We need a machine that breaks scribed display glass. Customers score 18-inch sheets (457 × 457 mm, 0.5 to 1.1 mm thick) on another machine, then snap them by hand and lose too many. This one takes the scored sheet and breaks it at each parallel score, anywhere on the sheet. Aim for the score within 0.1 mm of the break line along its whole length, and 3 s per score at 50 mm spacing. Sheets arrive up to 2.5° out of square. The operator must see both ends of a score enlarged on a screen and correct that. The cross scores come second; turning the strips by hand is fine. Allow 3 kg on the table.

It stands on a factory floor, used by one standing operator, with the glass no higher than 1,100 mm. Keep it within 950 wide, 1,600 deep and 2,050 high with its doors shut, and under 350 kg. It houses the units we already buy: a 4U computer (400 × 460 × 185 mm) and a 17-inch picture-tube monitor (16.5 kg, 410 × 390 mm). Supplies are 230 V single phase, 900 W at most, air at 5.5 bar and vacuum at 0.6 bar below atmosphere, both on 8 mm tube. Glass grit gets everywhere, so protect whatever moves. Nobody's hand, operator or bystander, may get into the break, and if the air fails nothing may come down on the glass.

We'll build about 20 a year. We're a small machine builder with sheet-metal and machining shops. There'll be no moulds or stamping dies at that number. Also, holes that we drill in two separate large pieces can miss each other by up to 0.08 mm, so don't rely on those for alignment.

# The design

**What makes a score run**

A score opens when the glass bends away from it. I take 36 MPa at the score as the stress that makes it run, and samples will have to confirm that. Three ways of bending come to mind. Two supports with a blade between them need a gap under every score, at whatever spacing the customer chose. A wheel that rolls along the score needs a second driven axis, and at 100 mm/s it takes 457 / 100 = 4.6 s, more than the 3 s allowed. A straight bar that presses the whole line at once into a soft bed is quick and doesn't care about spacing. So the sheet lies score down on a rubber mat, and a bar comes down on its back.

The mat is 3 mm thick. I estimate its stiffness at 0.75 N/mm³. For 1.1 mm glass the plate stiffness is 70,000 × 1.1³ / (12 × 0.95) = 8,170 N mm, so λ = (0.75 / (4 × 8,170))^¼ = 0.069 per mm. The stress is then 1.5 p / (λ t²), or 18 MPa for each N/mm of line force p.

Air is at hand, and it sets a force where a screw press would set a position. A 63 mm cylinder gives 3,117 mm² × 0.4 = 1,250 N at 4 bar. About 150 N of that works against the return springs, which leaves 2.4 N/mm and 43 MPa. At 5 bar it's 1,560 N and 55 MPa. A 50 mm bore at 5 bar reaches only 33 MPa, so it's too small. Thin glass needs less, and a regulator turns the pressure down.

**A head that falls upward**

The head weighs about 5 kg and runs on two size 15 rails, 200 apart, with four blocks. Two extension springs of 2 mm wire, 18 across, with 25 coils, have a rate of 80,000 × 2⁴ / (8 × 16³ × 25) = 1.56 N/mm. Raised, the pair pulls about 117 N against 49 N of weight, so the bar rises when the air is dumped and needs no brake.

The stroke is 25 mm and the raised edge stands 24 mm above the mat. An anvil of 42CrMo4 steel lands on a fine-thread depth screw that is read to 0.01 mm, which keeps the bar from driving on once the glass has parted. The cylinder has 30 mm of stroke, so its piston never meets a cap. The bar's edge is polyurethane, clamped in an aluminium holder 516 long. The holder hangs on one shoulder screw, is levelled by two opposed screws and is locked by two more.

**Moving the sheet, not the bridge**

Either the table or the bridge can travel. A moving bridge would save depth, but it would drag head, hoses, cameras and monitor along. With a fixed bridge, every strike falls on the same line of the bed, 46 mm from the frame's middle cross rail. The depth limit allows it, so the table moves.

It needs to bring either edge of the sheet under the bar, and then come far enough forward for loading. That gives 550 mm of travel. The table with its load is about 42 kg. Accelerating it at 1 m/s² takes 42 N, and seals and covers bring that to about 100 N. A NEMA 23 stepper at 0.4 N m and 1,200 rpm on a 16 × 5 ball screw gives 2π × 0.4 × 0.9 / 0.005 = 450 N at 100 mm/s. Its 1,000-line encoder resolves 1.25 µm of travel.

The table runs on two size 20 rails, 340 apart, with blocks 260 apart. A strike at the sheet's front edge lies 118 mm beyond the front blocks and puts 1,560 × 378 / 260 / 2 = 1,130 N on each, against a rating of 17.8 kN.

Since cross scores may be turned by hand, I leave out a motorised turntable. The vacuum plate sits on a crossed roller bearing, and a micrometer pushes a lug 268 mm from its centre. One 0.01 mm division shifts one end of a score by 0.017 mm against the other. Four bronze pads under the plate's corners stand 0.03 mm clear. They leave the plate free to turn, yet catch it when a strike far from the centre tips it.

Two cameras stand 52 mm in front of the bar, so the table steps on by that amount after sighting. They slide on dovetails from 300 to 500 mm apart. The mat's 81 holes of 3 mm hold a full sheet with 81 × 7.07 × 0.06 = 34 N.

**Bridge and frame**

Two milled uprights stand on a 20 mm aluminium bed and carry a 40 × 55 beam. Taken as a simple span of 566 mm, the beam sees 1,560 × 566 / 4 = 221 N m, or 11 MPa, and bends 0.15 mm. The head plate bolted to its middle reduces that. The glass pushes up 114 mm in front of the beam's rear edge, which loads the front two of the four M8 beam screws with about 2.7 kN each and the rear two with less.

The frame is welded from 50 × 50 × 3 steel tube. Welding distorts it, so six pads are faced to one plane afterwards and the bed is bolted to those. Panels are 2 mm sheet, laser-cut and folded with one bend radius. Most milled pieces are 6061, and round ones are turned. All this suits twenty a year without special tools.

Dowel holes made in separate pieces would miss each other, as the brief warns. So screw supports, motor mount and uprights are lined up on their own bed, and the head plate on its beam, and both pieces are drilled and reamed together. They stay a marked set.

**Grit and fingers**

Roll-up cloth covers on spring rollers close the bed in front of and behind the table. The front one is clamped flat, so that it passes under the guard. The camera dovetails lie open, where grit would get between tail and gib, so felts 3 mm long are glued into pockets at both ends of each slide. Set in front of the slides, they'd take 6 of the 20 mm that focusing has.

Ahead of the bar stands an 8 mm polycarbonate guard, 5 mm above the mat, with a coded switch and a steel bar along its lower edge. The uprights close the sides and a sheet roof closes the top. The bar strikes only while two buttons are held; they're 550 mm apart at their rims, too far for a hand and elbow. The mushroom button takes the drive's torque off and dumps the air.

**Leads, assembly and service**

The bridge stands still, so only the vacuum hose follows the table, in a small drag chain. The cameras' supply leads keep a loop of slack in the shelf boxes. Computer, controls, air filter and supply valves sit in the cabinet behind a rear door, and six screws free the front panel.

The frame is welded and coated first, then fitted with floor, controls and computer. The bed is built up on the bench and lowered in; table, bridge, head, optics, shelf and skins follow.

**Against the brief**

- Sheet and 3 kg load: met. Three pins locate a 457 mm sheet and stay below the face of 0.5 mm glass. The 3 kg are part of the 42 kg that take about 100 of the motor's 450 N.
- Scores anywhere: missed close to the edges. The table reaches them all, from −473 to −16 mm within −500 to +50. But near a free edge the glass tilts more than it bends: by estimate, 1.1 mm glass stays under 36 MPa within about 9 mm of the edge, even at 5 bar. A question for the buyer: do customers score that close? Such strips lie flat on the mat, where no gripper can get under them, so they'd have to come off afterwards by hand, with glass pliers.
- Breaking 1.1 mm glass: to be tested. 43 to 55 MPa rests on my figure for the mat.
- Within 0.1 mm: to be tested. The axes resolve it, but sighting and bar straightness add to it.
- 3 s per score: to be tested. Motion takes about 1 s at full speed, which the drive allows only while both buttons are held. At the 10 mm/s it allows otherwise, 50 mm take 5 s.
- Skew of 2.5°: met, 13.8 mm on 268 gives 2.9° each way.
- Both ends on screen: met for a whole sheet, whose 457 mm lie within the cameras' 300 to 500. The enlargement isn't shown; it has to be worked out from lens and camera chip.
- Cross scores: missed for a single narrow strip, otherwise to be tested. The strips are turned by hand, but the cameras come no closer than 300 mm, so they can't show both ends of a single narrow strip's score. Such a strip has to lie within one camera's travel; if it's too wide for that, it needs lens holders that reach inward, still to be worked out.
- Computer and monitor: met, one on the cabinet's floor (400 mm wide, with 666 between the posts) and one on the shelf (410 × 390 mm, with 440 × 435 between the boxes).
- Air and vacuum: met, on 8 mm unions; the strike uses 4 to 5 of the 5.5 bar.
- Alignment: met, no dowel relies on holes drilled apart.
- Grit: missed at the cameras' feed screws and the plate's bearing, otherwise to be tested. The table's screw and rails are covered, but the head's blocks have only their own seals and the camera dovetails only their felts. The cameras' feed screws run bare. They need felt rings where they enter the slides, and trials must show whether grit still stiffens them. The crossed roller bearing has no seals and must be changed for a sealed one.
- Glass height: met, 982 of 1,100 mm to the mat.
- Size: met, 848 × 1,415 × 1,830 mm over knobs, console and monitor, within 950 × 1,600 × 2,050. The rear door needs another 553 mm behind that to swing.
- Mass: met by estimate, 295 of 350 kg.
- Power: met. Computer and monitor take up to 340 W, the 24 V and 48 V supplies give up to 360 W, and lamps and cameras take 44 W. Even with supplies of 75% efficiency that's 340 + 404 / 0.75 = 879 W of the 900.
- Air failure: met on paper by 68 N less friction; to be tested.
- Hands: missed for a bystander, and not yet shown for the operator. The two buttons are 724 mm from the bar. For a hand at 1,600 mm/s, with 250 mm added for its reach, the bar must stop within (724 − 250) / 1,600 = 0.3 s of letting go, which has to be measured. In front the slot over the mat is 5 mm, but on each side of the table a gap 28 mm wide and 49 mm high stays open under the guard, with the bar some 30 mm behind. For scores in the last few millimetres of the sheet the table's edge slips behind the guard too. At the rear a gap of about 100 mm stays open under the beam on both sides of the gauge panel, and 46 mm below it, and the bar is some 600 mm from the rear edge. Before it can be released it needs a hood over the bed behind the bridge, and fillers in front of the table and beside it that follow the plate as it turns: the corners swing out 240 × sin 2.9° = 12 mm, and a fixed filler that clears them would let a finger past. Until these are fitted and tried with a test finger, a bystander's hand can get under the bar.

Two trade-offs remain. A spare upright or support has to be doweled anew, and cross scores need a second mat with holes only under the strips, because the vacuum would leak away through the others. So a blank mat, with only the holes for the pins, goes in the box with a 3 mm punch, and the first mat is its template. The model doesn't show the lens holders that reach inward yet, nor the feed screws' felt rings, the sealed bearing, the hood or the fillers.

design.py (build123d, millimetres) builds the pieces and their assembly, and ends with product, the parts list, where each made piece names the folder of its shop programs. Its other words: bodies: what moves as one, the first standing still; joins: how the copies of a body hold; joints: a tree, each at 0 in the pose drawn; stops: copies that meet at the end of a range; couples: gears, screws, belts and cables; followers: pushed along until they touch; springs: their two ends; cables: drawn only; order: each copy with the way it comes from, and how far; show: about six seconds of the product at work; slings: cloth or cord fast to two bodies; carries: the load of its use; yearly: how many are made in a year; spec: the ratings, loads, sizes and flows of such a product; drives: what moves each axis; tools: tool points with their payload; tolerances: datums, sizes and fits that matter, by piece. Part 1 of 7:

FILE: design.py
"""Breaking machine for scribed glass: x across, y from the rear face to the operator, z up."""

import math
from collections import namedtuple
from functools import cache

from build123d import *


# Stock and standard sizes
SHEET = 2  # all folded steel; the inside radius is the same
BEND = 2 * SHEET  # outside radius
SEAM = 0.5  # gap at a folded corner
PITCH = {3: 0.5, 4: 0.7, 5: 0.8, 6: 1, 8: 1.25, 10: 1.5, 12: 1.75, 16: 2}  # ISO 261, coarse
CLEARANCE = {3: 3.4, 4: 4.5, 5: 5.5, 6: 6.6, 8: 9, 10: 11}  # ISO 273, medium
COUNTERBORE = {3: 6.5, 4: 8, 5: 9.5, 6: 11, 8: 14, 10: 18}
CAP_HEAD = {3: (5.5, 3, 2.5), 4: (7, 4, 3), 5: (8.5, 5, 4), 6: (10, 6, 5), 8: (13, 8, 6), 10: (16, 10, 8)}  # ISO 4762: across, high, key
BUTTON_HEAD = {3: (5.7, 1.65, 2), 4: (7.6, 2.2, 2.5), 5: (9.5, 2.75, 3), 6: (10.5, 3.3, 4)}  # ISO 7380
SUNK_HEAD = {3: (6.7, 2)}  # ISO 10642: across, key
CLINCH = {3: (4.2, 6.35, 1.5), 4: (5.4, 7.9, 2)}  # self-clinching nuts: hole, across, high
RIVET_HOLE, RIVET_HEAD, RIVET_LENGTH, RIVET_NECK = 7, 9, 13, (5.6, 6.5)  # countersunk blind rivet nut M5
G18, G18_PITCH, G14, G14_PITCH = 9.73, 0.907, 13.16, 1.337  # ISO 228 pipe threads
C_MOUNT = (25.4, 0.794)  # 1-32 UN
DOWEL, DOWEL_LENGTH = 6, 20  # ISO 2338
LEAD_IN = 0.5

# Cabinet
HALF, DEPTH, DECK, SKIRT = 385, 1000, 940, 70  # half width, length, top and lower edge of the skins
MIDDLE = DEPTH / 2
JAMB, DECK_EDGE = 326, 300  # half widths of the door opening and of the opening in the deck
RECESS = 22  # the frame lies so far behind the skins' end faces
TUBE, TUBE_WALL, TUBE_R = 50, 3, 5
POST_X, POST_Y = HALF - SHEET - TUBE / 2, (RECESS + TUBE / 2, DEPTH - RECESS - TUBE / 2)
INSIDE = POST_X - TUBE / 2  # half width between the posts
POST_Z = (72, 934)
RAIL_Z = (97, 827)  # middles of the lower and upper frame rails
CROSS_Y = (POST_Y[0], 480, POST_Y[1])
FLOOR = RAIL_Z[0] + TUBE / 2 + SHEET
FRAME_TOP = RAIL_Z[1] + TUBE / 2
PAD, PAD_SIZE, PAD_X, PAD_STOCK = 12, (40, 30), 240, 3  # welded to the frame, then faced level and tapped
FOOT_D, FOOT_STEM, FOOT_TOP, FOOT_PLATE = 55, 16, 105, 20
CROSS_HOLES_X, SKIN_HOLES_Y, HANGER_HOLES_Y = (100, 216), (200, MIDDLE, 800), (130, 300, 340)
FLOOR_EDGE_X, FLOOR_TAB_Y, FLOOR_TAB = 318, 135, (30, 30, 12)  # the floor's outer screws, and the tabs under them
PLUG_X, PLUG_Z, PLUG_D = 360, (138, 497), 8
LINTEL = 715  # top of the door opening
HOUSING_X, HOUSING_Y, HOUSING_Z = 324, -95, 810
HOUSING_LIP, TAB_X, TAB_REACH, TAB_SCREW_Y = 20, 268, 34, -54
CONSOLE_Y, CONSOLE_OPEN = 1320, 1162  # the table stops a finger's width before the opening's edge
CONSOLE_SCREW_Y, FRONT_TOP = (1035, 1135), FRAME_TOP - TUBE_R - SHEET  # the sheets end under the round shoulder that the console's leads lie on
FRONT_LIP = 28  # the front panel hangs under the console by this flange, and comes off by itself
BUTTON_Y, STOP_X, RESET_X, BUTTON_HOLE = 1250, 215, -215, 22.3
START_X = (-290, 290)  # a start button for each hand, over 550 apart at their rims as ISO 13851 asks
BUTTON_KEY, KEYBOARD_LEAD = (3.2, 13), (0, 1280, 22)  # the keyboard's plug passes
KEYBOARD, KEYBOARD_Y, KEYBOARD_FIX = (300, 130, 20), 1240, 120
VENT, VENT_PITCH, VENT_Z = (70, 6), (90, 16), 560  # slots in the front panel

# Door
DOOR_Z, DOOR_DEEP, DOOR_OPEN, DOOR_SWING = (72, 706), 20, 140, 180
DOOR_NOTCH, BAFFLE_DEEP = (-153, 450), 16  # it laps over the service panel
DOOR_BUFFER, DOOR_BUFFER_AT = (15, 20), (-296, 463)  # squeezed on the service panel, it holds the cam against the jamb
HINGE_K, HINGE_Y, HINGE_Z = 5.6, -1, 390  # knuckle of the piano hinge
HINGE_X, HINGE_HOLE_Y = JAMB - HINGE_K / 2, HINGE_Y + 11.4
DOOR_SCREW_Z, JAMB_SCREW_Z = (180, 420, 660), (120, 360, 600)
LOCK = (-296, 600)

# Service panel
SERVICE_Y, SERVICE_X, SERVICE_TOP = RECESS - SHEET, -143, 473
SERVICE_SCREW_X, SERVICE_SCREW_Z, SERVICE_POST_Z = -161, (277, 388), (160, 455)
FAN_AT, FAN_GRILLE, GRILLE_T, GRILLE_TAB = (-248, 385), 8, 4, (20, 5)
UNION_X, FUSE_X, SERVICE_ROWS = -291, -248, (300, 243)
FUSE_D = 12
INLET_AT, INLET_CUT, INLET_SCREWS = (-199, 266), (20, 27.5), 20  # IEC 60320 C14
FLOOR_EARTH, PANEL_EARTH, SHELF_EARTH = ((-215, 110), (-300, 180)), (-265, 150), (330, 285)  # studs
EARTH_STUD, EARTH_WASHER, EARTH_TAG = (5, 10), 0.6, (1, 18)
PORT_BOX, PORT_AT, PORT_FIX = (110, 60, 20), (-242, 168), 45
PORT_CUT = (38, 20)  # passes a D-sub 9 plug

# Bed and index drive
BED_X, BED_Y, BED_Z = 298, (24, DEPTH - 24), (FRAME_TOP + PAD, FRAME_TOP + PAD + 20)
BED = BED_Z[1]
SEAT = 2  # depth of the rails' seats; their inner wall is the shoulder
SLOT_X, SLOT_Y = 36, (64, 900)
WAY_X, WAY_Y, WAY_HOLES, WAY_SEAT, BLOCK_Y = 170, 520, 15, 26, (-150, 110)
TABLE_Y, TRAVEL, AHEAD = 770, 500, 50  # the table's middle, its way to the rear, and its way forward, where the sheet is clear of the guard
AXIS_Z = 880
NUT_Y = (TABLE_Y - 15, TABLE_Y + 25)
BUFFER_X, BUFFER_Z, BUFFER, BUFFER_STUD = 46, 897, 20, 18
THREAD_Y = (230, NUT_Y[1] + AHEAD + BUFFER)
NUT_HALF, NUT_WING, NUT_FIX = 32, 58, (24, 11)
FIXED_Y, FLOAT_Y, MOUNT_Y = (210, 235), (THREAD_Y[1], THREAD_Y[1] + 20), (154, 174)
SUPPORT_CORE, SUPPORT_WING, SUPPORT_Z = 30, 84, (852, 910)
SUPPORT_SCREW_X, SUPPORT_DOWEL_X = 60, 76
BEARING_W, FIXED_BEARING, FLOAT_BEARING = 8, (12, 28), (10, 26)  # 7001 and 6000
RETAINER_D, RETAINER_T, RETAINER_PCD, SPACER_D, SEAL = 50, 6, 40, 16, (22, 4)
RETAINER_Y = FIXED_Y[0] - RETAINER_T - 0.5  # its flange stands off the support, so that the screws clamp the bearings
LOCK_NUT = (19, 8)
SPACER_Y = (202, THREAD_Y[0] - 2 * BEARING_W)
COUPLING_Y, COUPLING_D = (162, 192), 25
FLAG, LIMIT, HOME = (20, 30, 10), 5, 27  # the sensors switch so far before the buffers
SENSOR_X, SENSOR_Z = 112, (853, 901)  # set 1 under the flag
SENSOR_Y = (TABLE_Y - TRAVEL + LIMIT - FLAG[1] / 2, *(TABLE_Y + AHEAD - before + FLAG[1] / 2 for before in (HOME, LIMIT)))
DUCT_X, DUCT_Y, DUCT = 282, (388, 590), (22, 44)  # cable ways through the bed, behind and before the uprights; a D-sub 15 plug passes
LEAD_NOTCH = (-110, 30, 900)  # x, width and end of the notch that lets the keyboard's plug over the frame
NIPPLE, NIPPLE_Z = (6, 5, 7, 3), 24  # DIN 3405 grease nipple: thread, its length, flats, head; its height in a table block
CHAIN_X, CHAIN_Y, CHAIN_HOLE = -69, 400, (22, 90)
CHAIN_ENDS, CHAIN_AXIS, CHAIN_FIX = (460, TABLE_Y - 35), 14, (-13, 5)  # the drag chain's ends on the bed and on the carriage

# Table; y counts from its middle
CARRIAGE_X, CARRIAGE_Y, CARRIAGE_Z = 245, (-254, 310), (BED - SEAT + 30, BED - SEAT + 50)
CARRIAGE = CARRIAGE_Z[1]
PLATE, PLATE_Z = 240, (CARRIAGE + 22, CARRIAGE + 47)
MAT, MAT_PITCH, MAT_HOLES, MAT_HOLE = 3, 50, 9, 3
MAT_TOP, GLASS = PLATE_Z[1] + MAT, 1.1
GRID_PITCH, GRID, GROOVE, GROOVE_DEEP, CROSS_DEEP = 25, 200, 4, 3, 2
SEAL_WASHER = (5.7, 9, 1)  # under the screws that pass through the vacuum
PORT = (-125, -100)  # suction port
PORT_SLOT, PORT_SLOT_Y = (32, 70), -90
PIN_D, PIN_AT, PIN_SPREAD, PIN_DEEP, PIN_PROUD = 8, 232.5, 150, 10, 0.4  # they take a sheet of 457, 0.5 to 1.1 thick
RIM_PAD, RIM_PAD_D, RIM_GAP = 210, 30, 0.03  # the plate turns clear of pads and carriage, and meets a pad only under the bar
RING_RELIEF = 1
TRIM, TRIM_R, LUG_X, LUG_Y, LUG_FIX = 3, 268, 24, (212, 284), (12, 228)
MICROMETER_Z, MICROMETER_TRAVEL, STEM_D = CARRIAGE + 12, 13.8, 12
STAND_X, STAND_HALF, STAND_FIX = (52, 68), 19, 12.5
SPRING_BLOCK_X, SPRING_SEAT_X, SPRING_FIX, TRIM_SPRING = (-102, -42), -77, (-92, 8), (12, 1.3, 13)

# Way covers
COVER_X, COVER_Z, COVER_NECK, CLOTH = 262, 935, 8, 0.5
WALL, WALL_TOP, WALL_FIX = 10, 977, (60, 200)
COVER_STRIP, COVER_STRIP_X = (16, COVER_Z - CARRIAGE), (40, 130, 220)  # the front cover lies flat between two, so nothing rises toward the guard
CLAMP_T, CLAMP_Z, CLAMP_SCREW_X, CLAMP_SCREW_Z = 5, (941, WALL_TOP), (76, 215), 960
NOTCH_X, NOTCH, KEEPER, KEEPER_FIX = 176, (50, 25), (46, 21, 3), 13
ROLLER_D, ROLLER_WALL, ROLLER_X, AXLE_D, BUSH = 38, 2, 265, 12, (20, 4.5)
AXLE_TAP = (6, 12)
ROLLER_SCREW_X, ROLLER_HOLE, PLUG_TAP = 255, 4.1, 4  # set screws in the rollers' plugs stand in holes of the tube
ARBOR_PLATE, ARBOR_R = (32, 4), 11.5  # the spring is wound by this hexagon, and a screw in one of its six holes keeps it
TURNS, TURN_FLAT = (1, 5), 0.6  # of the rear and the front cover on their rollers; part of a turn always stays on
ROLLER_AT = [(y, COVER_Z - ROLLER_D / 2 - 2 * turns * CLOTH) for y, turns in zip((-64, CONSOLE_OPEN + 10), TURNS)]
ARM_X, ARM_REACH, ARM_SCREW_Y = (270, 295), 110, (45, 95)  # roller brackets
ARM_MID = sum(ARM_X) / 2
GUIDE_X, GUIDE_STEP, GUIDE_Z, GUIDE_END, GUIDE_NOTCH = (CARRIAGE_X + 1, BED_X), 263.5, (928, DECK - SHEET), 36, (266, 364)
GUIDE_SCREW_Y, GUIDE_POST_D = (70, 340), 16

# Bridge
UPRIGHT_X, UPRIGHT_Y = (268, BED_X), (412, 545)
UPRIGHT_MID = sum(UPRIGHT_X) / 2
UPRIGHT_SCREW_Y, UPRIGHT_DOWEL_Y = (428, 528), (450, 506)
BEAM_Y, BEAM_Z, BEAM_SCREW_Y = (UPRIGHT_Y[0], 452), (1083, 1138), (423, 441)
HEAD_Y, HEAD_X, WING_X, WING_Z, SHELF = (BEAM_Y[1], BEAM_Y[1] + 20), 190, 303, (1147, 1305), 1418
HEAD_SEAT = HEAD_Y[1] - SEAT
WING_HOLES = (198, (1158, 1254))
HEAD_SCREW_X, HEAD_DOWEL_X, HEAD_SCREW_Z = (55, 165), 135, 1110
GUSSET_X, GUSSET_NOSE, GUSSET_TOE, GUSSET_SCREW_Z = (152, 187), 33, 12, (1220, 1385)
GUSSET_MID = sum(GUSSET_X) / 2
ROOF_LIFT, ROOF_GAP, ROOF_SCREW_Y, ROOF_SPACER = 18, 3, (482, 510), (4.3, 8)  # the roof closes the guard's top and backs its upper edge
ROOF_Z = (BEAM_Z[0] + ROOF_LIFT, BEAM_Z[0] + ROOF_LIFT + SHEET)
GUARD_Z, GUARD_T, GUARD_SCREW_Z = (MAT_TOP + 5, ROOF_Z[1]), 8, 1060  # 5 over the mat
GUARD_BAR, GUARD_TIE_X = (10, 20), 140  # stiffens its lower edge
MAGNET, MAGNET_FIX, MAGNET_GAP, MAGNET_Z = (26, 13, 7), 8, 4, BEAM_Z[0] + 8
GUARD_SWITCH_Y = UPRIGHT_Y[1] - 2 * MAGNET[2] - MAGNET_GAP
TIE_AT, TIE_BUNDLE, TIE_EYE, TIE_BACK, TIE_FIX = (276, 1110), 22, 1.9, 16, 22  # carries the cables that hang from the shelf
TIE_BASE, TIE_BASE_AT = (28, 1.5, 5), (-260, 1226)  # stuck on the left wing: square, plate and height

# Head
STROKE, GUIDE_RAIL_X, GUIDE_RAIL_Z, GUIDE_BLOCK_Z = 25, 100, 1205, (1160, 1260)
SLIDE_Y, SLIDE_X, SLIDE_TOP = (HEAD_SEAT + 28, HEAD_SEAT + 44), 120, 1295
FOOT_X, FOOT_Z = 215, (1023, 1068)
EYE_X, EYE_Z = 32, (1160, 1265)
ROD_Y = sum(SLIDE_Y) / 2
BRACKET_X, BRACKET_Y, BRACKET_Z, BRACKET_FIX = 66, 546, (SLIDE_TOP + 15, SLIDE_TOP + 38), 50
BRACKET_SEAT, CYLINDER_ROOM = HEAD_Y[1] - 6, 40  # floor of the pocket for bracket and cylinder, and its half width behind the cylinder
ROD_OUT = 3  # the cylinder has 30 of stroke, so buffers and depth screw stop the head before the piston meets a cap
JOINT_D, JOINT_LENGTH, TOP_BUFFER, TOP_BUFFER_X, TOP_BUFFER_STUD = 24, 27, 15, 31, 10
ANVIL, ANVIL_AF = 5, 13
DIAL_D, DIAL_T, DIAL_BOSS, DIAL_TICKS, STOP_THREAD, STOP_PITCH, STOP_RANGE = 44, 14, (16, 2), 100, 12, 1, 10
STOP_CORE, RELIEF, STOP_TAP = 10.4, 2, (5, 9)  # the depth screw's thread relief, and the thread in its tip
STUD_RELIEF = (6, 2.5)  # diameter and width, behind M8 threads
TICK, TICK_LONG, TICK_DEEP = 2.5, 4.5, 0.2
STOP_TOP = EYE_Z[1] - ANVIL - STROKE - DIAL_T - DIAL_BOSS[1]
STOP_BLOCK_X, STOP_BLOCK_Y, STOP_BLOCK_Z, STOP_FIX = 26, 536, (STOP_TOP - 25, STOP_TOP), 14
DEPTH_GUARD_Z = (STOP_TOP + DIAL_T + 5, BRACKET_Z[1])  # it covers the anvil's way; the dial is turned under it
HOOK, HOOK_Z, LIFT_SPRING = 11, 1210, (18, 2)
TUBE_HOLE, WIRE_HOLE, WIRE_AT, FLOW_PORT = 12, 20, (-58, 1366), 13

# Break bar
BAR_X, BAR_Y, BAR_Z = 258, (SLIDE_Y[1], SLIDE_Y[1] + 16), (1013, 1066)
BELOW_MAT, PLUNGE = 1, 0.3  # how far the edge can be set below the mat's face, and its usual way into the glass
BLADE_T, BLADE_Z, BLADE_LAND, BLADE_V = 8, (MAT_TOP + STROKE - BELOW_MAT, 1031), 1, 3.5
BLADE_Y = BAR_Y[1] - BLADE_T / 2
STRIP_T, STRIP_SCREW_Z, STRIP_PITCH = 5, 1022, 64
SLEEVE_D, SLEEVE_LENGTH = 7, BLADE_T - 0.3  # the strip squeezes the insert until it seats on the sleeves
STRIP_Y = BAR_Y[1] - BLADE_T + SLEEVE_LENGTH
PIVOT_Z, PIVOT_D, BAR_LOCK = 1054, 10, (198, 1040)
LEVEL_X, LEVEL_Z, LEVEL_HALF, LEVEL_FIX, LEVEL_SCREW = 100, (1071, 1087), 19, 12, 30

# Head housing
HOOD_X, HOOD_Y, HOOD_Z = 150, 255, (1116, SHELF - SHEET)
HOOD_SCREW_X, HOOD_SCREW_Z, HOOD_TOP_SCREW, HOOD_FLANGE, HOOD_STRIP = 139, (1133, 1330, 1403), (104, 1406), 23, 18
CHEEK_SCREWS = ((330, 1380), (390, 1380), (390, 1200))
PANEL_X, PANEL_Y, PANEL_Z, PANEL_FIX = 140, 285, (1028, 1112), (80, 1128)
DIALS_Z, DIALS_PITCH, REGULATOR_NECK = 1064, 69, 30
REGULATOR_X, GAUGE_X = (-1.5 * DIALS_PITCH, 0.5 * DIALS_PITCH), (-0.5 * DIALS_PITCH, 1.5 * DIALS_PITCH)
GAUGE_Y, GAUGE_RING = PANEL_Y + 30, (10, 13.5, 1)  # the gauge's shoulder, and the DIN 7603 ring that seals under it
GAUGE_BLOCK_Y, GAUGE_HALF, GAUGE_FIX = (GAUGE_Y + GAUGE_RING[2], GAUGE_Y + GAUGE_RING[2] + 20), 13, 7
PANEL_HOLES, PANEL_RIB = ((-95, 380), (27, 380)), 24  # for the tubes; the side flanges prop the panel against the beam
HOSE_AT = (325, 1150)  # y, z in the left cheek
SPARE_HOLES = ((-88, 1254), (-55, 1264), (-104, 1190))
HEAD_VALVE = (-62, 1245)

# Optics
CAMERA_X, CAMERA_Y, CAMERA, CAMERA_TOP, OPTIC_TRAVEL, FOCUS = 250, 578, (58, 50, 76), 1338, 100, 10
LENS_D, LAMP_RING, LENS_Z = 30, (44, 16), MAT_TOP + 91
OPTIC_Z = 1165
OPTIC_Y = (HEAD_Y[1], HEAD_Y[1] + 12)
OPTIC_X, OPTIC_HALF, OPTIC_SPINE, OPTIC_LUG = (122, 404), 18, (272, 370, 1296), (305, 338, 1118)
BRIGHT_X, BRIGHT_Z, BRIGHT_T, BRIGHT_SCREW_Z = (275, WING_X), (1157, 1290), 10, (1177, 1224, 1271)
BRIGHT_MID = sum(BRIGHT_X) / 2
LAMP_X, LAMP_Z, LAMP_DEEP = (308, 370), (1210, 1292), 55
HANDLE_X, HANDLE_D, HANDLE_LENGTH, HANDLE_STUD = 387, 26, 95, 24
HANDLE_FLARE, HANDLE_NECK = (20, 30), (-8, -8 + STUD_RELIEF[1])
TAIL, TAIL_HIGH, TAIL_ANGLE, TAIL_BASE = 30, 8, 60, 6  # dovetails; they bear on flanks and shoulders
TAIL_PLAY, TAIL_FLOOR = 0.01, 0.3  # oil film at the fixed flank, and room over the tail
TAIL_LEAN = 1 / math.tan(math.radians(TAIL_ANGLE))
TAIL_NECK = TAIL / 2 - TAIL_HIGH * TAIL_LEAN
GIB, GIB_GAP, GIB_LENGTH, GIB_FIX, GIB_AXIS, GIB_POCKET, GIB_SCREW = 3, 0.2, 54, 22, 4.5, 4.2, 10  # two set screws preload each gib
FELT = (3, TAIL_HIGH + 1.5, 19)  # wipers let into the slides' ends: along, high, half width
GIB_SEAT = TAIL_NECK + GIB + GIB_AXIS * TAIL_LEAN
RAIL_FACE = OPTIC_Y[1] + TAIL_BASE + TAIL_HIGH
OPTIC_RAIL_FIX = (160, 330)
SADDLE_X, SADDLE_HALF, SADDLE_FACE, SADDLE_LOCK = (-18, 48), 50, RAIL_FACE + 16, (38, 10)
HOLDER_X, HOLDER_HALF, HOLDER_BACK, HOLDER_ARM, HOLDER_LOCK = 26, 30, SADDLE_FACE + 29, 25, (10, 15)
LOCK_SCREW = 25  # length of the thumb screws
FEED_D, FEED_NUT, FEED_JOURNAL, FEED_KNOB, FEED_COLLAR = 6, 12, 8, (20, 12), (16, 8)  # feed screws: thread, its length in the slide, journal, knob, collar
FEED_SHAFT, FEED_PLAY = FEED_JOURNAL - 0.03, 0.05  # the collar is set to this end play
FEED_PLATE, FEED_FIX = (12, (-23, 9), 8), (6, -17.5)  # their bearing plates and those plates' screws, from the bore
TRAVERSE_Y, TRAVERSE_LENGTH, FOCUS_Y, FOCUS_LENGTH = RAIL_FACE + 8.5, 235, SADDLE_FACE + 21, 50

# Shelf and monitor
SHELF_Y, SHELF_LIP, BOX_X, BOX_TOP = (HOOD_Y, 690), 30, 220, 1538
SHELF_SCREW_Y, LID_FOOT, LID_SCREW_Y, LID_HOLE = (290, 420), 22, 135, (180, 1446)
SHELF_HOLES, SHELF_HOLE = ((262, 590), (340, 400)), 30
CORD_AT, CORD_HOLE, LID_SLIT = (290, 330), 46, 9  # the video cord's plug passes the shelf, and cords slip into the lids' holes from the edge
SIDE_HOLE = 25  # for the smaller grommets
SKIRT_OUTLINE = ((260, 1390), (505, 1321), (625, 1330))
SKIRT_END = 640
SKIRT_FLANGE, SKIRT_SCREWS = 34, (366, (300, 590))
FASCIA_X, FASCIA_Z, FASCIA_T, FASCIA_SCREWS = 380, (1330, 1412), 6, (365, (1362, 1400))
SWITCH_AT, SHELF_FUSE_AT = (304, 1490), (362, 1497)
BOX_UNIT, BOX_UNIT_AT, BOX_UNIT_FIX = (90, 110, 38), (305, 490), 40
SLACK_AT, SLACK_R, SLACK_END_Z = (288, 585, 1475), 20, 1444  # each camera's supply lead stands in a loop in its box, which pays out for traverse and focus
MONITOR_Y, MONITOR_REAR, MONITOR_FRONT = (300, 600, 685), (162, 1484, 1768), (205, 1490, 1830)
MONITOR_BAY, MONITOR_PLUGS = (120, 1548, 38), ((-82, 33), (-24, 43))
MONITOR_VENT, MONITOR_VENT_PITCH, MONITOR_SCREW, MONITOR_PLATE = (4.5, 6), (12.3, 8.4), (178, 1798), ((-112, 55), 30)

# Computer and controls
CASE_X, CASE_Y, CASE_Z, CASE_FEET = (-228, 172), (430, 880), (FLOOR + 6, FLOOR + 183), ((-190, 134), (560, 850))
ANGLE_Y, ANGLE_LEGS, ANGLE_FIX = 545, (50, 24, 36), (15, 15, 26)  # brackets at the case's sides: along, out and up
CARD_X, CARD_PITCH, CARD_SLOTS, CARD_Z = -78, 18, 14, (145, 245)
CARDS, RIBBON_CARDS = (0, 4, 10, 12), (10, 12)  # processor, video, input and output, motion
CASE_FAN = (-170, 226, 80)
CONTROL_Y, CONTROL_Z, CONTROL_FLANGE = 640, (490, 796), 76
CONTROL_X, CONTROL_SHIM = INSIDE - SHEET, (68, 24)  # it goes in with room at each side, which a shim then fills
DIN_Z, DIN_X, DIN_FIX = 722, 300, (0, 285)  # EN 60715 rail 35 x 7.5
DIN_UNITS = {"Breaker": (-250, 36, 82, 70), "Mains filter": (-195, 45, 90, 70), "Control supply": (-125, 40, 125, 113), "Contactor": (-60, 45, 78, 86),
    "Drive supply": (25, 63, 125, 113), "Two-hand relay": (72, 23, 100, 113), "Safety relay": (100, 23, 100, 113), "Terminal strip": (200, 120, 48, 42)}  # x, wide, high, deep
BOARD, BOARD_R, BOARD_AT, BOARD_FIX, BOARD_LIFT = (216, 100, 1.6), 3, (20, 570), (102, 44), 8
HEADER_X, HEADER_Z, DRIVE_TERMINAL = (-52, 52), 38, 22  # ribbon headers on the board, and the drive's terminal at its edge
TERMINALS = {"24 V": -85.5, "fan": -75.5, "dump": -65.5, "suction": -55.5, "stroke": -45.5, "air": -31.5, "vacuum": -19, "up": 12, "down": 24.5, "start": 37,
    "ready": 49.5, "rear": 62, "home": 74.5, "front": 87}  # along its lower edge
DRIVE, DRIVE_AT, DRIVE_FIX = (118, 76, 34), (225, 570), 55
RIBBON, RIBBON_PLUG, HEADER_TOP = (60, 1), 14, 11
AIR_Y, AIR_Z = (100, 450), (600, FRAME_TOP - 6)
FILTER_Y, FILTER_Z, BOWL_D, BOWL_Z, BOWL_THREAD, FILTER_OUT = 200, 700, 60, 552, 52, 43
DUMP_VALVE, VACUUM_VALVE, CHIP_FILTER = (315, 700), (350, 775), (405, 635)  # y, z
THREE_WAY, FIVE_WAY = ((0,), (-8, 8)), ((-9.5, 9.5), (-16, 0, 16))  # the valves' ports, on top and below
PRESSURE_SWITCH_Y, PRESSURE_SWITCH_Z = (240, 418), (778, 720)

# Table rails, size 20
WAY_L = 900  # rail length; cut to order
WAY_WR = 20  # rail width
WAY_HR = 17.5  # rail height
WAY_WAIST = 14.6  # rail width between the ball tracks
WAY_PITCH = 60  # rail holes' pitch
WAY_END = 7  # least distance from a rail hole to the rail's end
WAY_HOLE = 6  # rail's screw hole
WAY_HEAD = 9.5  # counterbore diameter
WAY_SINK = 8.5  # counterbore depth
WAY_H = 30  # height from the rail's underside to the carriage's top
WAY_GAP = 4.6  # carriage's height above the rail's underside
WAY_W = 44  # carriage width
WAY_BODY = 44  # carriage width below the flange; W where it has none
WAY_FLANGE = 8  # flange thickness
WAY_LC = 77.5  # carriage length over its end caps
WAY_LB = 50.5  # length of its steel block
WAY_BX = 36  # carriage holes' pitch along the rail
WAY_BY = 32  # carriage holes' pitch across
WAY_TH = 5  # carriage holes' thread
WAY_DEEP = 6  # carriage holes' thread depth

# Head rails, size 15
LIFT_L = 220  # rail length; cut to order
LIFT_WR = 15  # rail width
LIFT_HR = 15  # rail height
LIFT_WAIST = 11  # rail width between the ball tracks
LIFT_PITCH = 60  # rail holes' pitch
LIFT_END = 6  # least distance from a rail hole to the rail's end
LIFT_HOLE = 4.5  # rail's screw hole
LIFT_HEAD = 7.5  # counterbore diameter
LIFT_SINK = 5.3  # counterbore depth
LIFT_H = 28  # height from the rail's underside to the carriage's top
LIFT_GAP = 4.3  # carriage's height above the rail's underside
LIFT_W = 34  # carriage width
LIFT_BODY = 34  # carriage width below the flange; W where it has none
LIFT_FLANGE = 7  # flange thickness
LIFT_LC = 61.4  # carriage length over its end caps
LIFT_LB = 39.4  # length of its steel block
LIFT_BX = 26  # carriage holes' pitch along the rail
LIFT_BY = 26  # carriage holes' pitch across
LIFT_TH = 4  # carriage holes' thread
LIFT_DEEP = 5  # carriage holes' thread depth

# Ball screw 16 x 5
SPINDLE_D0 = 16  # screw diameter
SPINDLE_LT = THREAD_Y[1] - THREAD_Y[0]  # threaded length; cut to order, up to about 60 x D0
SPINDLE_ND = 28  # nut body diameter, g6
SPINDLE_NL = 50  # nut length
SPINDLE_FD = 48  # flange diameter
SPINDLE_FT = 10  # flange thickness
SPINDLE_FLAT = 40  # width over the flange's flats
SPINDLE_PCD = 38  # bolt circle
SPINDLE_HOLE = 5.5  # screw hole
SPINDLE_ANGLES = [0, 45, 135, 180, 225, 315]  # where the screw holes lie; the flats face along y
SPINDLE_OIL = NIPPLE[0]  # grease hole in the flange's flat, M6 x 1
SPINDLE_NUTZ = NUT_Y[0] - THREAD_Y[0]  # where the nut is drawn
SPINDLE_J = 12  # journal for the fixed bearing, h6; its end is threaded for the lock nut
SPINDLE_JL = 36  # length of that journal and its thread
SPINDLE_JT = 14  # length of the thread
SPINDLE_JP = 1  # pitch of the thread
SPINDLE_B = 10  # drive end, h7, for a coupling or pulley
SPINDLE_BL = 15  # drive end length
SPINDLE_K = 10  # journal for the floating bearing, h6
SPINDLE_KL = 11  # its length
SPINDLE_KB = 8  # width of the floating bearing, from the shoulder to the circlip groove: 606, 608, 6000, 6002, 6004, 6205 or 6206 for K
SPINDLE_GD = 9.6  # circlip groove diameter
SPINDLE_GW = 1.1  # circlip groove width

# Stepper motor, NEMA 23
MOTOR_S = 56.4  # side of the square flange
MOTOR_L = 56  # body length behind the flange's face
MOTOR_P = 47.14  # pitch of the four screw holes
MOTOR_HOLE = 5.1  # screw hole: thread's diameter (NEMA 8 to 17, tapped) or through hole (23, 34)
MOTOR_DEEP = 5  # depth of the screw hole
MOTOR_PILOT = 38.1  # centring boss's diameter
MOTOR_PH = 1.6  # centring boss's height
MOTOR_D = 6.35  # shaft diameter
MOTOR_SL = 21  # shaft's length from the flange's face
MOTOR_FLAT = 5.85  # from the flat, or the keyway's floor, to the shaft's far side; equal to D if round
MOTOR_CUT = 6.35  # width of the flat or keyway
MOTOR_CL = 15  # length of the flat or keyway from the shaft's end
MOTOR_FRONT = 5  # front end cap's thickness
MOTOR_REAR = 14  # rear end cap's thickness
MOTOR_CH = 4  # chamfer of the four corners
MOTOR_HEAD = 4.8  # room cut in the corners for screw heads, radius; 0 if the holes are tapped
MOTOR_WIRE = 1.5  # lead's outer diameter

# Compact cylinder 63 x 30, ISO 21287
CYLINDER_E = 75.5  # body, both ways
CYLINDER_LEN = 79  # body length
CYLINDER_TG = 56.5  # fixing holes apart, both ways
CYLINDER_RT = 8  # thread in both ends of the fixing holes
CYLINDER_THRU = 6.8  # fixing hole between the threads, for a long screw one size smaller
CYLINDER_ROD = 16  # rod diameter
CYLINDER_AF = 13  # across the rod's flats
CYLINDER_WH = 8  # rod's shoulder before the body, rod in
CYLINDER_KD = 10  # rod's thread
CYLINDER_DEEP = 16  # depth of the rod's inside thread, 0 if outside
CYLINDER_STUD = 0  # length of the rod's outside thread, 0 if inside
CYLINDER_EE = 9.73  # air port's thread diameter: M5 or G1/8 (9.73)
CYLINDER_PL = 8.2  # ports from the body's ends
CYLINDER_SEAT = 12  # centring hole in the rear face, 2 deep

# Crossed roller bearing
RING_D = 80  # bore
RING_OD = 165  # outer diameter
RING_B = 22  # width
RING_PITCH = 124  # rollers' circle
RING_ROLLER = 8.8  # roller diameter, about
RING_N = 10  # holes in each ring
RING_PCI = 97  # inner ring's holes' circle
RING_TH = 5  # inner ring's thread, right through
RING_PCO = 148  # outer ring's holes' circle
RING_HOLE = 5.5  # outer ring's screw hole
RING_HEAD = 9.5  # counterbore diameter
RING_SINK = 5.4  # counterbore depth

# Fan
FAN_S = 92  # side of the square frame
FAN_T = 25  # depth of the frame
FAN_P = 82.5  # pitch of the four screw holes
FAN_HOLE = 4.3  # screw hole
FAN_FL = 4  # thickness of each of the two flanges
FAN_BORE = 88.2  # air duct's inner diameter
FAN_HUB = 37  # rotor hub's diameter
FAN_BLADES = 7  # blades
FAN_ARMS = 4  # struts that hold the motor
FAN_ARM = 3  # depth of the struts
FAN_WIRE = 1.4  # lead's outer diameter

# Pressure gauge
GAUGE_D = 39  # outside diameter of the case
GAUGE_DEPTH = 26  # depth of the case
GAUGE_TD = 9.73  # thread diameter
GAUGE_PITCH = 0.907  # thread pitch
GAUGE_TL = 10  # length of the stud with its tip
GAUGE_TIP = 2  # length of the tip that centres the washer
GAUGE_TIPD = 4  # diameter of the tip
GAUGE_SW = 14  # across the spanner flats
GAUGE_NECK = 8  # from the thread's shoulder to the back of the case
GAUGE_REST = 135  # pointer at zero, anticlockwise from the top

# Piano hinge
PIANO_L = 600  # length along the pin, cut to size
PIANO_W = 40  # width, open flat
PIANO_T = 1.2  # leaf thickness
PIANO_PIN = 3.2  # pin diameter
PIANO_K = 5.6  # knuckle diameter
PIANO_ROLL = 20  # length of one knuckle
PIANO_PITCH = 60  # from one screw hole to the next
PIANO_NH = 10  # screw holes in each leaf
PIANO_HX = 11.4  # holes from the pin's axis
PIANO_HOLE = 4  # screw hole
PIANO_SINK = 6.3  # countersink diameter

# Emergency stop
ESTOP_D = 22  # threaded body in the hole
ESTOP_COLLAR = 29.5  # collar diameter
ESTOP_COLLAR_H = 11  # collar height
ESTOP_HEAD = 40  # mushroom head diameter
ESTOP_HEAD_H = 19  # head height
ESTOP_RISE = 39  # head's top above the panel, without a key
ESTOP_TRAVEL = 5  # travel to the latch
ESTOP_KEY_D = 0  # lock barrel in the head, 0 for twist release
ESTOP_PANEL = 2  # panel thickness that it is drawn for
ESTOP_MAX_PANEL = 5  # thickest panel
ESTOP_NUT = 29  # fixing ring diameter
ESTOP_NUT_H = 6  # fixing ring height
ESTOP_DEEP = 47  # depth behind the panel's front, without solder tabs
ESTOP_BLOCK_W = 10  # width of one contact block
ESTOP_BLOCK_L = 38  # length of the contact blocks
ESTOP_BLOCKS = 2  # contact blocks side by side
ESTOP_SCREW = 5.5  # head of a terminal screw, turned from behind (0: solder tabs)
ESTOP_TERM_W = 0  # solder tab's width (0: screw terminals)
ESTOP_TERM_T = 0  # solder tab's thickness
ESTOP_TERM_L = 0  # solder tab's length

# Push button
PUSH_BEZEL = 29.5  # bezel diameter
PUSH_BEZEL_H = 11  # bezel height
PUSH_THREAD = 22  # barrel thread, major diameter
PUSH_BUTTON = 22.5  # button diameter
PUSH_RAISE = 0  # button's top above the bezel
PUSH_TRAVEL = 4  # button travel
PUSH_PANEL = 2  # panel thickness for which the nut is drawn
PUSH_BLOCKS = [-10]  # x of each contact block's middle
PUSH_BLOCK_L = 40  # contact block length, along y
PUSH_DEPTH = 52  # depth behind the panel's front

# Rocker switch
ROCKER_L = 31  # rim length, in front of the panel
ROCKER_W = 25  # rim width
ROCKER_RIM = 2.2  # rim thickness
ROCKER_CUT_L = 28.5  # cut-out length
ROCKER_CUT_W = 22  # cut-out width
ROCKER_PANEL_MIN = 0.8  # thinnest panel
ROCKER_PANEL_MAX = 3  # thickest panel
ROCKER_DEPTH = 17  # body depth behind the panel's front, without the tabs
ROCKER_TILT = 8  # tilt of the rocker to either side
ROCKER_TAB_W = 6.3  # width of the push-on tabs
ROCKER_TAB_L = 9  # length of the tabs
ROCKER_TABS = [[0, -5.5], [0, 5.5], [10, -5.5], [10, 5.5]]  # tabs' places, x and y

# Cam lock
CAMLOCK_D = 19  # barrel's thread
CAMLOCK_FLAT = 16  # barrel across its two flats
CAMLOCK_L = 20  # barrel length under the head
CAMLOCK_HEAD = 23  # head diameter
CAMLOCK_HEADH = 2.5  # head height
CAMLOCK_PLUG = 13  # plug diameter
CAMLOCK_AF = 22  # nut across flats
CAMLOCK_NUT = 3  # nut thickness
CAMLOCK_DOOR = 2  # door thickness that the nut is drawn for
CAMLOCK_CAM = 35  # cam length from the plug's axis
CAMLOCK_CAMW = 16  # cam width
CAMLOCK_CAMT = 2  # cam thickness

# Hole plug
BLANK_HOLE = 8  # hole in the panel
BLANK_HEAD = 11  # head diameter
BLANK_TALL = 1.5  # head height above the panel
BLANK_CROWN = 0.3  # how much of that is domed
BLANK_DEEP = 8  # depth behind the panel's front
BLANK_PANEL_MIN = 0.8  # thinnest panel
BLANK_PANEL_MAX = 2.5  # thickest panel
BLANK_WALL = 1.02  # finger thickness
BLANK_FINGERS = 4  # fingers


# Where each copy stands

X, Y, Z, NX, NY, NZ = (1, 0, 0), (0, 1, 0), (0, 0, 1), (-1, 0, 0), (0, -1, 0), (0, 0, -1)
SIDES = (1, -1)


def facing(point, way, x=None):
    """A place whose z axis points along way."""
    return Location(Plane(point, x or (Y if way[0] else X), way))


def both(*values):
    return [side * value for side in SIDES for value in values]


def paired(x, y, z):
    """The right copy, and the left one turned about the cabinet's middle."""
    return [Pos(x, y, z), Location((-x, DEPTH - y, z), (0, 0, 180))]


def circle(radius, angles):
    return [(radius * math.cos(math.radians(a)), radius * math.sin(math.radians(a))) for a in angles]


def mid(span):
    return sum(span) / 2


OPENED = Location((HINGE_X, HINGE_Y, 0), (0, 0, DOOR_OPEN)) * Pos(-HINGE_X, -HINGE_Y, 0)
DOOR_SHUT = Pos(HINGE_X, HINGE_Y, DOOR_Z[0])
WALL_Y, NOSE_Y = TABLE_Y + CARRIAGE_Y[0] - WALL, TABLE_Y + CARRIAGE_Y[1]  # the table's rear and front faces
COVER_STRIP_Y = NOSE_Y - COVER_STRIP[0] / 2
GUARD_BAR_Z = GUARD_Z[0] + GUARD_BAR[1] / 2
RAIL_NECK = OPTIC_Y[1] + TAIL_BASE
TRIM_Y = TABLE_Y + TRIM_R
ANVIL_Z = EYE_Z[1] - ANVIL
CYLINDER_TOP = BRACKET_Z[1] + CYLINDER_LEN
TUBE_HOLES = [(CYLINDER_E / 2 + FLOW_PORT, z) for z in (CYLINDER_TOP - CYLINDER_PL, BRACKET_Z[1] + CYLINDER_PL)]
REED_Z = [BRACKET_Z[1] + 2 * CYLINDER_PL + 0.5 + up for up in (0, STROKE - BELOW_MAT)]
PLATE_RELIEF = (RING_OD + 6, RING_PITCH - 2)
CAM_Z = -CAMLOCK_L - 0.2 - CAMLOCK_CAMT
LIFT_X, LIFT_Y = BRACKET_X + HOOK, SLIDE_Y[1] + HOOK
LIFT_Z = (HOOK_Z + 3, mid(BRACKET_Z) - 3)  # between the shoulders of the two posts
AIR_X = -INSIDE + SHEET
BOARD_Y = CONTROL_Y - BOARD_LIFT
SLOTS_X = [CARD_X + k * CARD_PITCH for k in range(CARD_SLOTS)]
PINS = [(-PIN_AT, TABLE_Y - PIN_SPREAD), (-PIN_AT, TABLE_Y + PIN_SPREAD), (0, TABLE_Y - PIN_AT)]
FAN_HOLES = [(FAN_AT[0] + x, FAN_AT[1] + z) for x in both(FAN_P / 2) for z in both(FAN_P / 2)]
BOARD_HOLES = [(BOARD_AT[0] + x, BOARD_AT[1] + z) for x in (0, *both(BOARD_FIX[0])) for z in both(BOARD_FIX[1])]
GUIDE_POSTS = [(x, y) for x in both(ARM_MID) for y in (GUIDE_SCREW_Y[1], DEPTH - GUIDE_SCREW_Y[1])]
RIM_PADS = [(x, TABLE_Y + y) for x in both(RIM_PAD) for y in both(RIM_PAD)]
ROLLER_ENDS = [(side, y, z) for side, (y, z) in zip(SIDES, ROLLER_AT)]  # they wind opposite ways, so their spring motors sit at opposite ends
ROLLERS = [facing((0, y, z), (side, 0, 0)) for side, y, z in ROLLER_ENDS]
TABLE_BLOCKS = [facing((x, TABLE_Y + y, BED - SEAT), Z, way) for y, way in zip(BLOCK_Y, (NY, Y)) for x in both(WAY_X)]
FLOOR_TABS = [(x, y) for x in both(FLOOR_EDGE_X) for y in (FLOOR_TAB_Y, DEPTH - FLOOR_TAB_Y)]
ROOF_POSTS = [(x, y) for x in both(UPRIGHT_MID) for y in ROOF_SCREW_Y]
BALL_SCREW_AT = [facing((0, THREAD_Y[0], AXIS_Z), Y)]
MOTOR_AT = [facing((0, MOUNT_Y[0], AXIS_Z), Y, NX)]
CYLINDER_AT = [facing((0, ROD_Y, CYLINDER_TOP), NZ, NY)]
FIXED_BEARINGS = [facing((0, THREAD_Y[0] - k * BEARING_W, AXIS_Z), Y) for k in (1, 2)]
GAUGES = [facing((x, GAUGE_Y, DIALS_Z), NY) for x in GAUGE_X]
REGULATORS = [facing((x, PANEL_Y, DIALS_Z), NY) for x in REGULATOR_X]
FUSES = [facing((FUSE_X, SERVICE_Y, z), NY) for z in SERVICE_ROWS] + [facing((SHELF_FUSE_AT[0], SHELF_Y[0], SHELF_FUSE_AT[1]), NY)]
UNIONS = [facing((UNION_X, SERVICE_Y, z), NY) for z in SERVICE_ROWS]
CAMERAS = [Pos(x, CAMERA_Y, LENS_Z) for x in both(CAMERA_X)]
MONITOR_AT = [Pos(0, MONITOR_Y[0], SHELF + SHEET)]
COMPUTER_AT = [Pos(mid(CASE_X), CASE_Y[0], FLOOR)]
LOCK_AT = [OPENED * facing((LOCK[0], 0, LOCK[1]), NY, NX)]
STOP_AT = [Pos(STOP_X, BUTTON_Y, DECK)]
START_AT = [Pos(x, BUTTON_Y, DECK) for x in START_X]
RESET_AT = [Pos(RESET_X, BUTTON_Y, DECK)]
FAN_PLACE = [facing((FAN_AT[0], RECESS, FAN_AT[1]), Y, NX)]
INLET_PLACE = [facing((INLET_AT[0], SERVICE_Y, INLET_AT[1]), NY)]
PORT_PLACE = [facing((PORT_AT[0], SERVICE_Y, PORT_AT[1]), NY)]
FILTER_AT = [Pos(AIR_X, FILTER_Y, FILTER_Z)]
EARTH_AT = [Pos(*spot, FLOOR) for spot in FLOOR_EARTH] + [facing((PANEL_EARTH[0], RECESS, PANEL_EARTH[1]), Y, Z), facing((*SHELF_EARTH, SHELF + SHEET), Z, Y)]
INNER_RING = [(x, TABLE_Y + y) for x, y in circle(RING_PCI / 2, range(0, 360, 72))]
INSERT_X = [(k - 3.5) * STRIP_PITCH for k in range(8)]
CHAIN_AT = [Pos(CHAIN_X, CHAIN_ENDS[0], BED), Location((PORT[0], CHAIN_ENDS[1], CARRIAGE_Z[0]), (0, 180, 0))]
CASE_SIDES = tuple(zip(CASE_X[::-1], SIDES))
MICROMETER_AT = [facing((LUG_X, TRIM_Y, MICROMETER_Z), X)]
GIBS = [Location((side * (CAMERA_X + mid(SADDLE_X)), RAIL_NECK, OPTIC_Z), (0, 90 - 90 * side, 0)) for side in SIDES]
GIBS += [facing((x, SADDLE_FACE, OPTIC_Z), X, NZ) for x in both(CAMERA_X)]
FEEDS = [facing((side * OPTIC_X[1], TRAVERSE_Y, OPTIC_Z), (side, 0, 0), (0, 0, -side)) for side in SIDES]
FEEDS += [Pos(x, FOCUS_Y, OPTIC_Z + SADDLE_HALF) for x in both(CAMERA_X)]

AT = {
    "Post": [Location((x, y, POST_Z[0]), (0, 0, 90 + math.copysign(90, x))) for x in (-POST_X, POST_X) for y in POST_Y],
    "Side rail": [place for z in RAIL_Z for place in paired(POST_X, MIDDLE, z)],
    "Cross rail": [Location((0, y, z), (0, 0, 180 * ((y, z) == (CROSS_Y[0], RAIL_Z[1])))) for z in RAIL_Z for y in CROSS_Y],
    "Foot plate": [Pos(x, y, POST_Z[0] - FOOT_PLATE) for x in (-POST_X, POST_X) for y in POST_Y],
    "Bed pad": [Pos(x, y, FRAME_TOP) for y in CROSS_Y for x in both(PAD_X)],
    "Floor tab": [Pos(x, y, FLOOR - SHEET - FLOOR_TAB[2]) for x, y in FLOOR_TABS],
    "Levelling foot": [Pos(x, y, 0) for x in (-POST_X, POST_X) for y in POST_Y],
    "Foot nut": [Pos(x, y, POST_Z[0] - FOOT_PLATE - 8) for x in (-POST_X, POST_X) for y in POST_Y],
    "Floor": [Pos(0, MIDDLE, FLOOR - SHEET)],
    "Side skin": paired(HALF, MIDDLE, SKIRT),
    "Hole plug": [facing((x, y, z), way) for x in both(PLUG_X) for y, way in ((0, NY), (DEPTH, Y)) for z in PLUG_Z],
    "Rear panel": [Pos(0, 0, LINTEL)],
    "Front panel": [Pos(0, DEPTH - RECESS, POST_Z[0])],
    "Rear housing": [Pos(0, HOUSING_Y, HOUSING_Z)],
    "Console": [Pos(0, DEPTH, DECK)],
    "Console floor": [Pos(0, DEPTH, HOUSING_Z)],
    "Keyboard": [Pos(0, KEYBOARD_Y, DECK)],
    **{f"Stop button {part}": STOP_AT for part in ("body", "head", "nut", "contacts")},
    **{f"Start button {part}": START_AT for part in ("barrel", "button", "nut", "blocks")},
    **{f"Reset button {part}": RESET_AT for part in ("barrel", "button", "nut", "blocks")},
    "Door": [OPENED * DOOR_SHUT],
    "Door baffle": [OPENED * DOOR_SHUT],
    "Door buffer": [OPENED * facing((DOOR_BUFFER_AT[0], SHEET, DOOR_BUFFER_AT[1]), Y)],
    "Hinge fixed leaf": [facing((JAMB, HINGE_Y, HINGE_Z), NX, NY)],
    "Hinge moving leaf": [OPENED * facing((JAMB - HINGE_K, HINGE_Y, HINGE_Z), X, Y)],
    "Lock barrel": LOCK_AT,
    "Lock nut": LOCK_AT,
    **{f"Lock {part}": [LOCK_AT[0] * Rot(0, 0, 90)] for part in ("plug", "cam")},
    "Service panel": [Pos(-INSIDE, SERVICE_Y, FLOOR)],
    "Service post": [Pos(SERVICE_X, RECESS, FLOOR)],
    "Fan frame": FAN_PLACE,
    "Fan rotor": FAN_PLACE,
    "Fan grille": [facing((FAN_AT[0], SERVICE_Y, FAN_AT[1]), NY), facing((FAN_AT[0], RECESS + FAN_T, FAN_AT[1]), Y)],
    "Fan nut": [facing((x, RECESS + FAN_T + GRILLE_T, z), Y) for x, z in FAN_HOLES],
    "Union": UNIONS,
    "Union nut": UNIONS,
    "Fuse holder": FUSES[:2],
    "Shelf fuse holder": FUSES[2:],
    "Fuse holder nut": FUSES,
    "Mains inlet": INLET_PLACE,
    "Mains plug": INLET_PLACE,
    "Port box": PORT_PLACE,
    "Port plug": PORT_PLACE,
    **{f"Earth {part}": [place * Pos(0, 0, z) for place in EARTH_AT]
        for part, z in (("stud", -SHEET), ("washer", 0), ("tag", EARTH_WASHER), ("nut", EARTH_WASHER + EARTH_TAG[0]))},
    "Computer bracket": [Location((x, ANGLE_Y, FLOOR), (0, 0, 90 - 90 * side)) for x, side in CASE_SIDES],
    **{f"Computer {part}": COMPUTER_AT for part in ("case", "supply", "cards", "brackets", "plugs")},
    "Signal ribbon": COMPUTER_AT,
    "Motion ribbon": COMPUTER_AT,
    "Ribbon plug": [facing((SLOTS_X[k], CASE_Y[0] - 2, mid(CARD_Z)), NY, Z)
        for k in RIBBON_CARDS] + [facing((BOARD_AT[0] + x, BOARD_Y - HEADER_TOP, BOARD_AT[1] + HEADER_Z), NY) for x in HEADER_X],
    "Control plate": [Pos(0, CONTROL_Y, CONTROL_Z[0])],
    "Control shim": [facing((x, DEPTH - mid(HANGER_HOLES_Y[1:]), RAIL_Z[1]), (math.copysign(1, x), 0, 0)) for x in both(CONTROL_X)],
    "Top-hat rail": [facing((0, CONTROL_Y, DIN_Z), NY)],
    **{name: [facing((unit[0], CONTROL_Y, DIN_Z), NY)] for name, unit in DIN_UNITS.items()},
    "Stepper drive": [facing((DRIVE_AT[0], CONTROL_Y, DRIVE_AT[1]), NY)],
    "Terminal board": [facing((BOARD_AT[0], BOARD_Y, BOARD_AT[1]), NY)],
    "Board standoff": [facing((x, CONTROL_Y + SHEET, z), NY) for x, z in BOARD_HOLES],
    "Air plate": [Pos(-INSIDE, AIR_Y[0], AIR_Z[0])],
    "Filter head": FILTER_AT,
    "Filter bowl": FILTER_AT,

    "Supply valve": [facing((AIR_X, y, z), X) for y, z in (DUMP_VALVE, VACUUM_VALVE)],
    "Chip filter": [facing((AIR_X, *CHIP_FILTER), X)],
    "Pressure switch": [facing((AIR_X, y, z), X) for y, z in zip(PRESSURE_SWITCH_Y, PRESSURE_SWITCH_Z)],
    "Bed": [Pos(0, MIDDLE, BED)],
    "Table rail": [facing((x, WAY_Y, BED - SEAT), Z, Y) for x in both(WAY_X)],
    "Table block": TABLE_BLOCKS,
    "Grease nipple": [place * facing((WAY_LC / 2, 0, NIPPLE_Z), X) for place in TABLE_BLOCKS]
        + [facing((0, NUT_Y[0] - SPINDLE_FT / 2, AXIS_Z - SPINDLE_FLAT / 2), NZ)],
    "Ball screw": BALL_SCREW_AT,
    "Ball nut": [BALL_SCREW_AT[0] * Rot(0, 0, 180)],  # it is greased from the cabinet, through the bed's slot
    "Nut bracket": [Pos(0, NUT_Y[0], AXIS_Z)],
    "Fixed support": [Pos(0, FIXED_Y[0], AXIS_Z)],
    "Floating support": [Pos(0, FLOAT_Y[0], AXIS_Z)],
    "Motor mount": [Pos(0, MOUNT_Y[0], AXIS_Z)],
    "Fixed bearing outer": FIXED_BEARINGS,
    "Fixed bearing inner": FIXED_BEARINGS,
    "Floating bearing outer": [facing((0, THREAD_Y[1], AXIS_Z), Y)],
    "Floating bearing inner": [facing((0, THREAD_Y[1], AXIS_Z), Y)],
    "Circlip": [facing((0, THREAD_Y[1] + BEARING_W, AXIS_Z), Y)],
    "Retainer": [facing((0, RETAINER_Y, AXIS_Z), Y)],
    "Shaft seal": [facing((0, RETAINER_Y, AXIS_Z), Y)],
    "Bearing spacer": [facing((0, SPACER_Y[0], AXIS_Z), Y)],
    "Bearing nut": [facing((0, SPACER_Y[0], AXIS_Z), NY)],
    "Coupling": [facing((0, COUPLING_Y[0], AXIS_Z), Y)],
    **{f"Motor {part}": MOTOR_AT for part in ("caps", "stator", "shaft", "encoder")},
    "Table buffer": [facing((BUFFER_X, FIXED_Y[1], BUFFER_Z), Y), facing((BUFFER_X, FLOAT_Y[0], BUFFER_Z), NY)],
    "Position sensor": [Pos(SENSOR_X, y, SENSOR_Z[0]) for y in SENSOR_Y],
    "Sensor nut": [Pos(SENSOR_X, y, BED) for y in SENSOR_Y],
    "Sensor flag": [Pos(SENSOR_X, TABLE_Y, CARRIAGE_Z[0] - FLAG[2])],
    "Chain end": CHAIN_AT,
    "Carriage": [Pos(0, TABLE_Y, CARRIAGE)],
    "End wall": [Pos(0, WALL_Y, CARRIAGE_Z[0])],
    "Ring bearing outer": [Pos(0, TABLE_Y, CARRIAGE)],
    "Ring bearing inner": [Pos(0, TABLE_Y, CARRIAGE)],
    "Rim pad": [Pos(x, y, CARRIAGE) for x, y in RIM_PADS],
    "Vacuum plate": [Pos(0, TABLE_Y, PLATE_Z[1])],
    "Sealing washer": [Pos(x, y, PLATE_Z[0] + 15) for x, y in INNER_RING],
    "Mat": [Pos(0, TABLE_Y, PLATE_Z[1])],
    "Glass sheet": [Pos(0, TABLE_Y, MAT_TOP)],
    "Locating pin": [Pos(x, y, PLATE_Z[1] - PIN_DEEP) for x, y in PINS],
    "Suction fitting": [facing((PORT[0], TABLE_Y + PORT[1], PLATE_Z[0]), NZ)],
    "Trim lug": [Pos(0, TRIM_Y, CARRIAGE + RIM_GAP)],
    "Trim clamp": [Pos(0, TRIM_Y, PLATE_Z[0])],
    "Micrometer stand": [Pos(mid(STAND_X), TRIM_Y, CARRIAGE)],
    "Micrometer sleeve": MICROMETER_AT,
    "Micrometer spindle": MICROMETER_AT,
    "Spring block": [Pos(SPRING_BLOCK_X[1], TRIM_Y, CARRIAGE)],
    "Trim spring": [facing((SPRING_SEAT_X, TRIM_Y, MICROMETER_Z), X)],
    "Rear roller bracket": [Pos(x, 0, BED) for x in both(ARM_MID)],
    "Front roller bracket": [Pos(x, DEPTH, BED) for x in both(ARM_MID)],
    "Roller": ROLLERS,
    "Roller spring drum": ROLLERS,
    "Roller spring arbor": ROLLERS,
    "Roller bush": [place * Pos(0, 0, -ROLLER_X - BUSH[1]) for place in ROLLERS],
    "Stub axle": [place * Pos(0, 0, -ARM_X[0]) for place in ROLLERS],
    "Edge guide": paired(BED_X, MIDDLE, GUIDE_Z[0]),
    "Guide post": [Pos(x, y, BED) for x, y in GUIDE_POSTS],
    "Rear cover": [Pos(0, WALL_Y, COVER_Z)],
    "Front cover": [Pos(0, NOSE_Y, COVER_Z)],
    "Cover strip": [Pos(0, COVER_STRIP_Y, z) for z in (CARRIAGE, COVER_Z + CLOTH)],
    "Clamp bar": [Pos(0, WALL_Y - CLOTH, CLAMP_Z[0])],
    "Cover keeper": [facing((x, WALL_Y - CLOTH, WALL_TOP - NOTCH[1] / 2), NY) for x in both(NOTCH_X)],
    "Upright": [Pos(x, UPRIGHT_Y[0], BED) for x in both(UPRIGHT_MID)],
    "Beam": [Pos(0, BEAM_Y[0], BEAM_Z[0])],
    "Head plate": [Pos(0, HEAD_Y[1], BEAM_Z[0])],
    "Gusset": [Pos(x, HEAD_Y[0], SHELF) for x in both(GUSSET_MID)],
    "Guard": [Pos(0, UPRIGHT_Y[1], GUARD_Z[0])],
    "Guard bar": [Pos(0, UPRIGHT_Y[1] + GUARD_T, GUARD_Z[0])],
    "Guard roof": [Pos(0, UPRIGHT_Y[1], ROOF_Z[0])],
    "Roof spacer": [Pos(x, y, BEAM_Z[0]) for x, y in ROOF_POSTS],
    "Depth guard": [Pos(0, BRACKET_Y, DEPTH_GUARD_Z[0])],
    "Guard switch": [Pos(UPRIGHT_MID, GUARD_SWITCH_Y, BEAM_Z[0])],
    "Guard magnet": [facing((UPRIGHT_MID, UPRIGHT_Y[1], MAGNET_Z), NY)],
    "Screw-on tie": [facing((TIE_AT[0], BEAM_Y[0], TIE_AT[1]), NY)],
    "Tie base": [facing((TIE_BASE_AT[0], HEAD_Y[0], TIE_BASE_AT[1]), NY)],
    "Head rail": [facing((x, HEAD_SEAT, GUIDE_RAIL_Z), Y, Z) for x in both(GUIDE_RAIL_X)],
    "Head block": [facing((x, HEAD_SEAT, z), Y, Z) for z in GUIDE_BLOCK_Z for x in both(GUIDE_RAIL_X)],
    "Slide": [Pos(0, SLIDE_Y[0], FOOT_Z[0])],
    "Cylinder bracket": [Pos(0, ROD_Y, BRACKET_Z[0])],
    "Cylinder body": CYLINDER_AT,
    "Cylinder rod": [CYLINDER_AT[0] * Pos(0, 0, ROD_OUT)],
    "Flow control": [facing((CYLINDER_E / 2, ROD_Y, z), X, NY) for _, z in TUBE_HOLES],
    "Reed switch": [Pos(-CYLINDER_E / 2, ROD_Y, z) for z in REED_Z],
    "Floating joint": [Pos(0, ROD_Y, SLIDE_TOP)],
    "Head buffer": [Pos(x, ROD_Y, SLIDE_TOP) for x in both(TOP_BUFFER_X)],
    "Anvil": [Pos(0, ROD_Y, ANVIL_Z)],
    "Stop block": [Pos(0, ROD_Y, STOP_TOP)],
    "Depth screw": [Pos(0, ROD_Y, STOP_TOP)],
    "Depth washer": [facing((0, ROD_Y, STOP_BLOCK_Z[0] - STOP_RANGE), NZ)],
    "Depth lock": [facing((0, ROD_Y + STOP_THREAD / 2 + 30, mid(STOP_BLOCK_Z)), Y)],
    "Spring post": [facing((x, SLIDE_Y[1], HOOK_Z), Y) for x in both(LIFT_X)] + [facing((side * BRACKET_X, LIFT_Y, mid(BRACKET_Z)), (side, 0, 0))
        for side in SIDES],
    "Lift spring": [Pos(x, LIFT_Y, LIFT_Z[0]) for x in both(LIFT_X)],
    "Bar holder": [Pos(0, BAR_Y[0], BAR_Z[0])],
    "Bar insert": [Pos(0, BLADE_Y, BLADE_Z[0])],
    "Insert sleeve": [facing((x, BAR_Y[1] - BLADE_T, STRIP_SCREW_Z), Y) for x in INSERT_X],
    "Insert strip": [Pos(0, STRIP_Y, BAR_Z[0])],
    "Bar pivot": [facing((0, BAR_Y[0], PIVOT_Z), Y)],
    "Bar washer": [facing((x, SLIDE_Y[0], BAR_LOCK[1]), NY) for x in both(BAR_LOCK[0])],
    "Level block": [Pos(x, BAR_Y[0], LEVEL_Z[0]) for x in both(LEVEL_X)],
